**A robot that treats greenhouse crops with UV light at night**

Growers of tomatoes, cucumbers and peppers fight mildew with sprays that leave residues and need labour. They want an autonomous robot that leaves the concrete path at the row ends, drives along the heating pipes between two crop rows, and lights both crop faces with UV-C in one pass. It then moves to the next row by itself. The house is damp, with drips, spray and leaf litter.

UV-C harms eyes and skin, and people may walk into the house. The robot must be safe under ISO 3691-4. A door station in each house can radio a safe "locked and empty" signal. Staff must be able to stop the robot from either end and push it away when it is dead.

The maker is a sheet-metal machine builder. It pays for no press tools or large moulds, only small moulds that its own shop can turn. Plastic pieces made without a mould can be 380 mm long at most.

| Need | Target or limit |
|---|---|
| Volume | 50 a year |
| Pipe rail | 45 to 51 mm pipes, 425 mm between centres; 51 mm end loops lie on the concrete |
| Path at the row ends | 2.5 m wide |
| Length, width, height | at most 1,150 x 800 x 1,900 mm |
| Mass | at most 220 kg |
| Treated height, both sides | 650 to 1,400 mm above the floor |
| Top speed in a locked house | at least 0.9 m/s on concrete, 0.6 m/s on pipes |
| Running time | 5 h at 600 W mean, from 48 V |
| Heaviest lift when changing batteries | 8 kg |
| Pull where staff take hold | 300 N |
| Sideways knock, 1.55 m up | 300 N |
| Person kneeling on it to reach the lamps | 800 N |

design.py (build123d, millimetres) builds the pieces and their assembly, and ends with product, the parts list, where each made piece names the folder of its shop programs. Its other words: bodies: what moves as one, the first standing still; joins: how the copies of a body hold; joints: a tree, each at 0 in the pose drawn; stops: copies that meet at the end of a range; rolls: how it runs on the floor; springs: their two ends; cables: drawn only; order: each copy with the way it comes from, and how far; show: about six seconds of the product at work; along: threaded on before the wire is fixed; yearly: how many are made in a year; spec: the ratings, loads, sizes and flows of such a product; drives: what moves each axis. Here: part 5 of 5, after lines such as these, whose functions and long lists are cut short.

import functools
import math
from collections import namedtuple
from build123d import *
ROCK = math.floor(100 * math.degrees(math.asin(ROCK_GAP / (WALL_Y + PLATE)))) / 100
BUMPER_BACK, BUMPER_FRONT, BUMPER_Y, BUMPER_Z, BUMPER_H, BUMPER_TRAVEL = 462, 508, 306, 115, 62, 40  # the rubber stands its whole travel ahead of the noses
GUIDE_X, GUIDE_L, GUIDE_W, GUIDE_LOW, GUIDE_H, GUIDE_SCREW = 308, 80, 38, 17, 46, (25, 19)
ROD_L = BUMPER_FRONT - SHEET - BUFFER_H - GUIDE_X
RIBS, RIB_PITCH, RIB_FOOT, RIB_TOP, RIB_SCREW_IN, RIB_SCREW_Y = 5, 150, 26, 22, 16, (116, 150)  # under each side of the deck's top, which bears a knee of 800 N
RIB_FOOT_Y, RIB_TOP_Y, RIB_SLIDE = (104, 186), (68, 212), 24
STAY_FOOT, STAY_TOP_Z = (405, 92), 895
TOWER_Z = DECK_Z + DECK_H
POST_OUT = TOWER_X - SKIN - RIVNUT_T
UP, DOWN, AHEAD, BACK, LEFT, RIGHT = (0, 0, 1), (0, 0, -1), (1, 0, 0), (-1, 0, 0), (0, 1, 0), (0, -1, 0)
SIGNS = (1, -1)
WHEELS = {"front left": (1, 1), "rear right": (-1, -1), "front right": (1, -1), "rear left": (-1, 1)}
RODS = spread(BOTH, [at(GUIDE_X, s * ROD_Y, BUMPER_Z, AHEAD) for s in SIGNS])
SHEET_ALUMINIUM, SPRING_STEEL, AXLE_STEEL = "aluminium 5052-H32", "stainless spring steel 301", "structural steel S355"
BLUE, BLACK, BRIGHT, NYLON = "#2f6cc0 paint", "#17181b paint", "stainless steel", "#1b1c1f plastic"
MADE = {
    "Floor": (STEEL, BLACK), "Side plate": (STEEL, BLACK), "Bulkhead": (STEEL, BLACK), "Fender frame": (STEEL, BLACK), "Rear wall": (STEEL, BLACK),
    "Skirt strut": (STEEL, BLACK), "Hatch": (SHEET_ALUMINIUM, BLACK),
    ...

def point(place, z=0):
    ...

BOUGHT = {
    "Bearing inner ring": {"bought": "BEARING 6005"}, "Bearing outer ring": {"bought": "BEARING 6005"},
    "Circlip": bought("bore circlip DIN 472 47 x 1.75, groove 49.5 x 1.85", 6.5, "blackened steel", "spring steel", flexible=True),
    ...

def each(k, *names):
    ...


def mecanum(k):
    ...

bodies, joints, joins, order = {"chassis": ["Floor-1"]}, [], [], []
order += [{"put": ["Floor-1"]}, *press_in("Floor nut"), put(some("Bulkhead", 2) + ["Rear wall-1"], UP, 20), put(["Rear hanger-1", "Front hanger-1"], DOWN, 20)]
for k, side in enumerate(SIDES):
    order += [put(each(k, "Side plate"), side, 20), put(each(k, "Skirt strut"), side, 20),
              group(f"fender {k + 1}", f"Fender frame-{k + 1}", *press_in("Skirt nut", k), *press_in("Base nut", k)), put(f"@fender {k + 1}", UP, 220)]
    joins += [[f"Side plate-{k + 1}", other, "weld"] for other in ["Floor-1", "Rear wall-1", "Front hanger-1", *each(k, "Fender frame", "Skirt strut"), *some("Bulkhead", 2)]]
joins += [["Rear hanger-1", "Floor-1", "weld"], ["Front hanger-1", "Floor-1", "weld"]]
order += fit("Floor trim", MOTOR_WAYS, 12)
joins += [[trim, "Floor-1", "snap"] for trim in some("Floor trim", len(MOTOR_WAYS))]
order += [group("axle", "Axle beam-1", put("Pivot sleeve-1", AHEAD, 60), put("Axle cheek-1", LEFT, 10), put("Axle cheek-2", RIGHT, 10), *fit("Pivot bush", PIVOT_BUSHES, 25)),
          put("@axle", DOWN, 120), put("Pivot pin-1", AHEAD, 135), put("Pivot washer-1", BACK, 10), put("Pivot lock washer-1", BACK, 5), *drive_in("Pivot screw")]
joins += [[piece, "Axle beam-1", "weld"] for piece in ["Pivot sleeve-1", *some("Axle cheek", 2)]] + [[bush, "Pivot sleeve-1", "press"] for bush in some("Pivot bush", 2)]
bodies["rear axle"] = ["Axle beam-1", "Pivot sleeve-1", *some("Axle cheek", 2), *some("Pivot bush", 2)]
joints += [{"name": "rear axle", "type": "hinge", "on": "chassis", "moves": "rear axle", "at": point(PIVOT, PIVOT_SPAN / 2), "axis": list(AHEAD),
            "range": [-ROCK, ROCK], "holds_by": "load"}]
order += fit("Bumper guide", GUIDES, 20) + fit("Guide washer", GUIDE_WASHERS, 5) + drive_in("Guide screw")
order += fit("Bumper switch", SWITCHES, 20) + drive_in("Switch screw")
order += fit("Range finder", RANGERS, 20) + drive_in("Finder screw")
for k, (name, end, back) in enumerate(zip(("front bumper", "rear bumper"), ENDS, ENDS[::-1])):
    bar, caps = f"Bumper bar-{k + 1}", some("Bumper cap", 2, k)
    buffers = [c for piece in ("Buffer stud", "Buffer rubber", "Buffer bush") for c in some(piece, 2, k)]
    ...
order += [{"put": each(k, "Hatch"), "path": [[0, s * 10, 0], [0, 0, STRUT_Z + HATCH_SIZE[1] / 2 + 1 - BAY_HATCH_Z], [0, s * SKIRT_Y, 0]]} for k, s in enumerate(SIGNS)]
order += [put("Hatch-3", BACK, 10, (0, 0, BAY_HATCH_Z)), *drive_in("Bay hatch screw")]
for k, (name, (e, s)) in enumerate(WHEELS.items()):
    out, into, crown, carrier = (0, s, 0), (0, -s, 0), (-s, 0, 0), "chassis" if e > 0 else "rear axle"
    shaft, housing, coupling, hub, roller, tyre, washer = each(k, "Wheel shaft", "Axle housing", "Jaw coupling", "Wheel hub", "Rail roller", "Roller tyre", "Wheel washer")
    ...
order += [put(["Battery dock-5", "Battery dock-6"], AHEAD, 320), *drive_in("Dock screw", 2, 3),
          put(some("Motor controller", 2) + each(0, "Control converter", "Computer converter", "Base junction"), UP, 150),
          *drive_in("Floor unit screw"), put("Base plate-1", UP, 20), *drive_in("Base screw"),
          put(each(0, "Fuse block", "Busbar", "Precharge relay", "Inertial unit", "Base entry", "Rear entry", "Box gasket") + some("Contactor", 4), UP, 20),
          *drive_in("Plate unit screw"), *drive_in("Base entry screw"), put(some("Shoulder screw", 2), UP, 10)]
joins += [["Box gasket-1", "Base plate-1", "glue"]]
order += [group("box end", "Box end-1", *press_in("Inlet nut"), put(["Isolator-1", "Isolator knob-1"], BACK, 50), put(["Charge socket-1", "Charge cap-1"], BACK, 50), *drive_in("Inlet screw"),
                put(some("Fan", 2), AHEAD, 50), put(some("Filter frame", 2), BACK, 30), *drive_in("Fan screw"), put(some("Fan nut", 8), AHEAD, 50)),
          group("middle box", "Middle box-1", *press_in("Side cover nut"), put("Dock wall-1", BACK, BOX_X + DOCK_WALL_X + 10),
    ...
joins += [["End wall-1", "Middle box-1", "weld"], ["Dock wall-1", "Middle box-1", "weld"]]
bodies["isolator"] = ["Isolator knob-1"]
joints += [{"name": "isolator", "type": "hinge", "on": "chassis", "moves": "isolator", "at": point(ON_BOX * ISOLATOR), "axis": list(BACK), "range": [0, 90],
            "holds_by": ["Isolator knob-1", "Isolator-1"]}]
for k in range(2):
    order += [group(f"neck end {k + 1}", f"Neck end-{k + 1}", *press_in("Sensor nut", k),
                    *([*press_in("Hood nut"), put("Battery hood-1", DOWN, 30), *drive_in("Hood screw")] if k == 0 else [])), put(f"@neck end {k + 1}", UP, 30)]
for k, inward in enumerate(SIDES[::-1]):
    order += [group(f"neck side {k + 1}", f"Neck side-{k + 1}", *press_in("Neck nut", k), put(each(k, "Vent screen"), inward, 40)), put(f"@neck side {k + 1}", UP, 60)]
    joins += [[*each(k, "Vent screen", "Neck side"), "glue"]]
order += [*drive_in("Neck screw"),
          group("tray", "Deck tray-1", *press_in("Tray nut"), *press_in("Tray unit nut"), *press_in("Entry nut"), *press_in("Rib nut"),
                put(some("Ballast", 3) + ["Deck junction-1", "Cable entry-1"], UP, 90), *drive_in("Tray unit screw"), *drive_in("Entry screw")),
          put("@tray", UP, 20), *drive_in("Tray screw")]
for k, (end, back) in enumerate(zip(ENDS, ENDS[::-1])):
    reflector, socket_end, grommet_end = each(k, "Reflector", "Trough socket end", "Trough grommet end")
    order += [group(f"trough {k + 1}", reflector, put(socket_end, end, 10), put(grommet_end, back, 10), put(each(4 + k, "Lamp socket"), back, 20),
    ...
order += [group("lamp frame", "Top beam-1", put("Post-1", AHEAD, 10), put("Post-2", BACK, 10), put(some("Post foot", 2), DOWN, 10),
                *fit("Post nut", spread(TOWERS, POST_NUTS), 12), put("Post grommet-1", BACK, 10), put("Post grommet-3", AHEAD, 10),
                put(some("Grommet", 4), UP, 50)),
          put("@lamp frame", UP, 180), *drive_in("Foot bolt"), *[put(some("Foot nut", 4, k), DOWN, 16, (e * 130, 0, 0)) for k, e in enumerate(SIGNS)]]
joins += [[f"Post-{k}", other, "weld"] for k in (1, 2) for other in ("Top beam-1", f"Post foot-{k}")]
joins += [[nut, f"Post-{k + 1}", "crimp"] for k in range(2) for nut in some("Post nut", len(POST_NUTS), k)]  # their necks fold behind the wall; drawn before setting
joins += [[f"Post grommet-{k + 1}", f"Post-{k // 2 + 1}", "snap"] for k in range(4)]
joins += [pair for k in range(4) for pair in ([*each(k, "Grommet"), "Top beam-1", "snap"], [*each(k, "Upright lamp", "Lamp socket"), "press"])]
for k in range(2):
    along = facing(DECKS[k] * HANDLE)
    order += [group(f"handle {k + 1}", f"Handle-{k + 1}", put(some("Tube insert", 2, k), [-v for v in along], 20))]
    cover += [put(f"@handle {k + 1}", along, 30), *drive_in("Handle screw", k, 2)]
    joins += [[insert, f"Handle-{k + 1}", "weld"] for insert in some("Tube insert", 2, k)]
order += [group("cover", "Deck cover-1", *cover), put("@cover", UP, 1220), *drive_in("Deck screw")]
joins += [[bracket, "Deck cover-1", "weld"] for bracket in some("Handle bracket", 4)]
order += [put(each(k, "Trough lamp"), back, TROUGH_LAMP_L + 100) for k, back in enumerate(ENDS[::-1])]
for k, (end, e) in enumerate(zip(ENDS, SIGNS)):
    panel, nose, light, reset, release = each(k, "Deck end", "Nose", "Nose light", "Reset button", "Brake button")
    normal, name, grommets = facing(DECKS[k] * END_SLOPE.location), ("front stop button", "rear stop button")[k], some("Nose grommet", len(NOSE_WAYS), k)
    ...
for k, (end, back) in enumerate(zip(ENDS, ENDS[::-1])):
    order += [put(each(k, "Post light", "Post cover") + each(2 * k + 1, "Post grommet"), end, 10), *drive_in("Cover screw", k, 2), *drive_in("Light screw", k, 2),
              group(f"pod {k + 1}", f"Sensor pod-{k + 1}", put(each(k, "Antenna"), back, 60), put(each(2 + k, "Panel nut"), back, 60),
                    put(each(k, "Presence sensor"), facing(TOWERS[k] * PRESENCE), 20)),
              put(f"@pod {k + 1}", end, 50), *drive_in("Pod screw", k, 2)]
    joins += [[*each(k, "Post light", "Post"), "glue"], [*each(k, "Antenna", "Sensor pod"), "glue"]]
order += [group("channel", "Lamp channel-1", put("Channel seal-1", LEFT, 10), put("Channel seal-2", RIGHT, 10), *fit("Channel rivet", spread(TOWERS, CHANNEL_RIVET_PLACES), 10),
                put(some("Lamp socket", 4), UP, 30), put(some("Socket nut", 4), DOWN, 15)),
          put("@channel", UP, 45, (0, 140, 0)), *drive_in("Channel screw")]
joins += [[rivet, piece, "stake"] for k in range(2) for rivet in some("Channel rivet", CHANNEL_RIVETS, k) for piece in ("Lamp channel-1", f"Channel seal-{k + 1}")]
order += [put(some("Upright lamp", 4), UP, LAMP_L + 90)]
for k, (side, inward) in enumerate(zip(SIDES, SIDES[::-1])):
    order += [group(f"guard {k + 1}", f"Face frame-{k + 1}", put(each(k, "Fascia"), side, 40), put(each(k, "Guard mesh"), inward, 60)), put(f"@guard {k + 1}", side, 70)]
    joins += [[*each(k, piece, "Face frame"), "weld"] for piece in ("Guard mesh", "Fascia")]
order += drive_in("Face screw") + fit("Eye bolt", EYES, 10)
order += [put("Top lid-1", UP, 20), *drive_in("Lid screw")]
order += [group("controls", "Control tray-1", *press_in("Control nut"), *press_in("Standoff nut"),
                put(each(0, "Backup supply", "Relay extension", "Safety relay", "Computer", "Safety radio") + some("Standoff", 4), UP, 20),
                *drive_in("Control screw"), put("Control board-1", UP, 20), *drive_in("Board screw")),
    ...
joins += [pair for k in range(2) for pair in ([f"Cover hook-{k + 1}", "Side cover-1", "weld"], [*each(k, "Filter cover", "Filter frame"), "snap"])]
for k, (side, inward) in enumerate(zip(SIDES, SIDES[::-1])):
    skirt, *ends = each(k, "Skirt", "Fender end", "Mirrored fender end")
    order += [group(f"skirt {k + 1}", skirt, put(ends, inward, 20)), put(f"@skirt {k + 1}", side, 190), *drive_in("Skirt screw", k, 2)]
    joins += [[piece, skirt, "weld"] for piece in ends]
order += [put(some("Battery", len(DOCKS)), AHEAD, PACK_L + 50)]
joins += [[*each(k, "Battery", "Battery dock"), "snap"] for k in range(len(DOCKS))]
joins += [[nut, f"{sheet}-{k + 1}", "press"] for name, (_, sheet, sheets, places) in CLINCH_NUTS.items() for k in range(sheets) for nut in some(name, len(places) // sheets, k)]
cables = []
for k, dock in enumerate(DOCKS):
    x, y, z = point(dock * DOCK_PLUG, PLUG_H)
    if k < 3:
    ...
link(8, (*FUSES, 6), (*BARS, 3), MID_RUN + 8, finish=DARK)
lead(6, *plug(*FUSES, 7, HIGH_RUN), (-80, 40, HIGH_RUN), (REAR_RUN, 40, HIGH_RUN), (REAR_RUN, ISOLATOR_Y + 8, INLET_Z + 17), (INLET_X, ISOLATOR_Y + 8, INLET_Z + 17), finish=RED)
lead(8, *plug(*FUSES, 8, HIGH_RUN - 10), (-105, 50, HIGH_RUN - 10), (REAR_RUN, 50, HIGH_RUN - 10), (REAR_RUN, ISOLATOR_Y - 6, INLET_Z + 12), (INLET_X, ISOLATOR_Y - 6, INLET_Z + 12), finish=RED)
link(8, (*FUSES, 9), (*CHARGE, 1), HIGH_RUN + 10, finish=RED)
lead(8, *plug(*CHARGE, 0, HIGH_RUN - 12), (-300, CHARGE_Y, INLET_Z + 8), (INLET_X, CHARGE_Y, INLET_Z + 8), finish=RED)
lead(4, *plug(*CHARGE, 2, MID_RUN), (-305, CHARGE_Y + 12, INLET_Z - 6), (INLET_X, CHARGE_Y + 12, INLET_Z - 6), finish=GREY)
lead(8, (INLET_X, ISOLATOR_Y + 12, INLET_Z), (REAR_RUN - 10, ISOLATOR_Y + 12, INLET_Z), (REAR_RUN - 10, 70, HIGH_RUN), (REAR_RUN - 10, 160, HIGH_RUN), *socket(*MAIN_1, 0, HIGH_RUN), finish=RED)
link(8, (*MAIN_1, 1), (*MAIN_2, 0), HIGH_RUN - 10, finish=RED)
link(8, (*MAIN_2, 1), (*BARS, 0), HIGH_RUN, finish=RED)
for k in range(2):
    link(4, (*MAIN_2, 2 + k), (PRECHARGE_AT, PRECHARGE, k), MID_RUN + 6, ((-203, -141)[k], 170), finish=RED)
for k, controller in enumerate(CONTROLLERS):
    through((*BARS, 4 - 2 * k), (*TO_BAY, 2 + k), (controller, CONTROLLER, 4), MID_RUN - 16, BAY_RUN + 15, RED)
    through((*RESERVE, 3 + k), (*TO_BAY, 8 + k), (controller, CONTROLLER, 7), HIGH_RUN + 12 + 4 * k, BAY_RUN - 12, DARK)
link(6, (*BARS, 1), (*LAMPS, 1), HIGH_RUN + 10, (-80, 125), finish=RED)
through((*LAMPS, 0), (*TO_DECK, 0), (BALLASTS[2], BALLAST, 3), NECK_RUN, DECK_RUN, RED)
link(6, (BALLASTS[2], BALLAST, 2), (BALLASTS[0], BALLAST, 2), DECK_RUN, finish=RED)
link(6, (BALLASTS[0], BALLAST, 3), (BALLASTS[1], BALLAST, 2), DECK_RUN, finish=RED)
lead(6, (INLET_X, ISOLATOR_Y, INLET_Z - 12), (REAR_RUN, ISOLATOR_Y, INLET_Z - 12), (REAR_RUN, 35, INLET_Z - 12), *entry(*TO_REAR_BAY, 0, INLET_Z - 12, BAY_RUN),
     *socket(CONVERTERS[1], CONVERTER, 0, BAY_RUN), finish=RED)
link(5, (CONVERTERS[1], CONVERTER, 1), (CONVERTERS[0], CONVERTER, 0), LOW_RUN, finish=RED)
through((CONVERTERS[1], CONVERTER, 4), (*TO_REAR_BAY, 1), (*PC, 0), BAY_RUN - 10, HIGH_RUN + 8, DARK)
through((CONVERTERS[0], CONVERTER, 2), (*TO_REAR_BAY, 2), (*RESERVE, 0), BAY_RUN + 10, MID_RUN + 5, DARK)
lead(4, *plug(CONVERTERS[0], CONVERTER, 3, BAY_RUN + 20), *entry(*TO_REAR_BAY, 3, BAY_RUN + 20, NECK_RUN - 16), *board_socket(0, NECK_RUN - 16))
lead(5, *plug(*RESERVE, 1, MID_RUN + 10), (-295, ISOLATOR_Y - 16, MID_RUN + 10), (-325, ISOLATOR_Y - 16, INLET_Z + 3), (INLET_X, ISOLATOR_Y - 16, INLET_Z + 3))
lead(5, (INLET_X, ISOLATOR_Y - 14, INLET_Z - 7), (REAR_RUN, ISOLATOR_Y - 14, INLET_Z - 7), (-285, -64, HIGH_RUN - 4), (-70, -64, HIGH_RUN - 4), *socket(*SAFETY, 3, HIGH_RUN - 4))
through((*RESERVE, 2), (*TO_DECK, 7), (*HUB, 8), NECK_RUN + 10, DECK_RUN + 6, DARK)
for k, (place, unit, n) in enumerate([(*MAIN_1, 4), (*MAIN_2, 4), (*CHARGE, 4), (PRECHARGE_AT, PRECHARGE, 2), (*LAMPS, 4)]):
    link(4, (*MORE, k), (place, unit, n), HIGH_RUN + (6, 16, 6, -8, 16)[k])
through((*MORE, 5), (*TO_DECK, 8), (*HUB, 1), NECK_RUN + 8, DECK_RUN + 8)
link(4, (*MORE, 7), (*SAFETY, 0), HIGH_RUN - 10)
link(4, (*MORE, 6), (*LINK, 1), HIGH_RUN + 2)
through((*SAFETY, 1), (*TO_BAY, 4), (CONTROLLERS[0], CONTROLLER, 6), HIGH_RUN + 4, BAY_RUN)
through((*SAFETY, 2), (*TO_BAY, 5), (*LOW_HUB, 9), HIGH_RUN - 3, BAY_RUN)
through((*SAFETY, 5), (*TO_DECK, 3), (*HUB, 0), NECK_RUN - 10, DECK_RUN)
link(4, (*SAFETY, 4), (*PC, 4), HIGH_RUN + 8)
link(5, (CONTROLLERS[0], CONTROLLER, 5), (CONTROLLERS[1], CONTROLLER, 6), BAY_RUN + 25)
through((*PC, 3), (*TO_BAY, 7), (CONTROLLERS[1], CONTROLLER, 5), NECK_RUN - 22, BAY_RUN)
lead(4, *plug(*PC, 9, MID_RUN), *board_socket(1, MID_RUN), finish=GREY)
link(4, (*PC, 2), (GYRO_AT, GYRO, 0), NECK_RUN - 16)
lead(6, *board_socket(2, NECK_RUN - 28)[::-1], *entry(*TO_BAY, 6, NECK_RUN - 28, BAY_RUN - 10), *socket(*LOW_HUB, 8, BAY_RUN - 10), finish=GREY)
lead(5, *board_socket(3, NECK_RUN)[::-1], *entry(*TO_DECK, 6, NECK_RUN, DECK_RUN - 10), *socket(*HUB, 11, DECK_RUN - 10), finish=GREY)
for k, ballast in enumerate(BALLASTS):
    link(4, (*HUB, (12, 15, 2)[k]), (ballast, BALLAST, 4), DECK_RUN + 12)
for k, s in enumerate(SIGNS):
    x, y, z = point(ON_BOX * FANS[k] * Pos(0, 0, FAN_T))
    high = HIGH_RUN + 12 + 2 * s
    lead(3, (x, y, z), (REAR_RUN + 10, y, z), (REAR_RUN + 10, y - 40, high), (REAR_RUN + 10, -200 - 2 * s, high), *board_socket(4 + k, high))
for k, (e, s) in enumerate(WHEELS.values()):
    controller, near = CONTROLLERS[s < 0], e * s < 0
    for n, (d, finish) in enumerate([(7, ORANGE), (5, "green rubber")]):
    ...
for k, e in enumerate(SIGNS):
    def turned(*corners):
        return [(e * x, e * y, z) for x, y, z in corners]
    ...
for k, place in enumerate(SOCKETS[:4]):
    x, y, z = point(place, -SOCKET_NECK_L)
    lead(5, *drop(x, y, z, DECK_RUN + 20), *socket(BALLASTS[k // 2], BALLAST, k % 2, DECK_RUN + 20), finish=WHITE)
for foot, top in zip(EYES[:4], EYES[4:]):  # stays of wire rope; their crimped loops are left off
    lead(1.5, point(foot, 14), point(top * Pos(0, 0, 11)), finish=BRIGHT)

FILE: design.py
product = {
    "name": "Autonomous greenhouse UV-C robot",
    "yearly": 50,
    "pieces": {**{name: {"folder": name.lower().replace(" ", "_"), "material": material, "finish": finish} for name, (material, finish) in MADE.items()},
               "Box hatch": {"folder": "hatch", "material": SHEET_ALUMINIUM, "finish": BLUE},
               "Pivot washer": {"folder": "wheel_washer", "material": "stainless steel 303", "finish": BRIGHT}, **BOUGHT},
    "bodies": bodies,
    "joins": joins,
    "joints": joints,
    "stops": [stop for k, name in enumerate(("front bumper", "rear bumper")) for stop in (
        {"joint": name, "at": 0, "between": [f"Stop collar-{2 * k + 1}", f"Bumper guide-{2 * k + 1}"]},
        {"joint": name, "at": BUMPER_TRAVEL, "between": [f"Bumper bar-{k + 1}", "Side plate-1"]})]
             + [{"joint": "rear axle", "at": s * ROCK, "between": each(k, "Axle cheek", "Side plate")} for k, s in enumerate(SIGNS)],
    "springs": [{"copy": f"Bumper spring-{k + 1}", "from": ["chassis", point(rod, GUIDE_L)], "to": [("front bumper", "rear bumper")[k // 2], point(rod, ROD_L)]} for k, rod in enumerate(RODS)],
    # 0.64 N m x 30 x 0.9 at the wheel; the peak is limited to what the coupling bears
    "drives": [{"joint": name + " wheel", "by": each(k, "Gearmotor", "Gearmotor shaft"), "rated": 17, "peak": 40, "speed": 600, "brake": True} for k, name in enumerate(WHEELS)],
    "rolls": {"along": list(AHEAD), "wheels": [[name + " wheel", *mecanum(k)[1]] for k, name in enumerate(WHEELS)]},
    "cables": cables,
    "order": order,
    "show": [{"move": {"roll": 150}, "seconds": 0.7}, {"light": True, "seconds": 0.5}, {"move": {"roll": 800}, "seconds": 1.8, "steady": True},
             {"move": {"front bumper": BUMPER_TRAVEL}, "seconds": 0.4}, {"light": False, "seconds": 0.3},
             {"move": {"front bumper": 0}, "seconds": 0.3}, {"move": {"roll": 0}, "seconds": 1.6},
             {"move": {"rear bumper": BUMPER_TRAVEL}, "seconds": 0.3}, {"move": {"rear bumper": 0}, "seconds": 0.3}],
    "spec": {"grams": 175000, "size": [1066, 685, 1720], "volts": 48, "watts": 600, "run_hours": 5,
             "loads": [{"on": "Handle-1", "newtons": 300, "way": list(AHEAD)}, {"on": "Post-1", "newtons": 300, "way": list(LEFT), "at": [POST_OUT, 0, TOWER_Z + STAY_TOP_Z]},
                       {"on": "Deck cover-1", "newtons": 800, "way": list(DOWN), "at": [RIB_PITCH / 2, -sum(RIB_TOP_Y) / 2, TOWER_Z]}]},
}
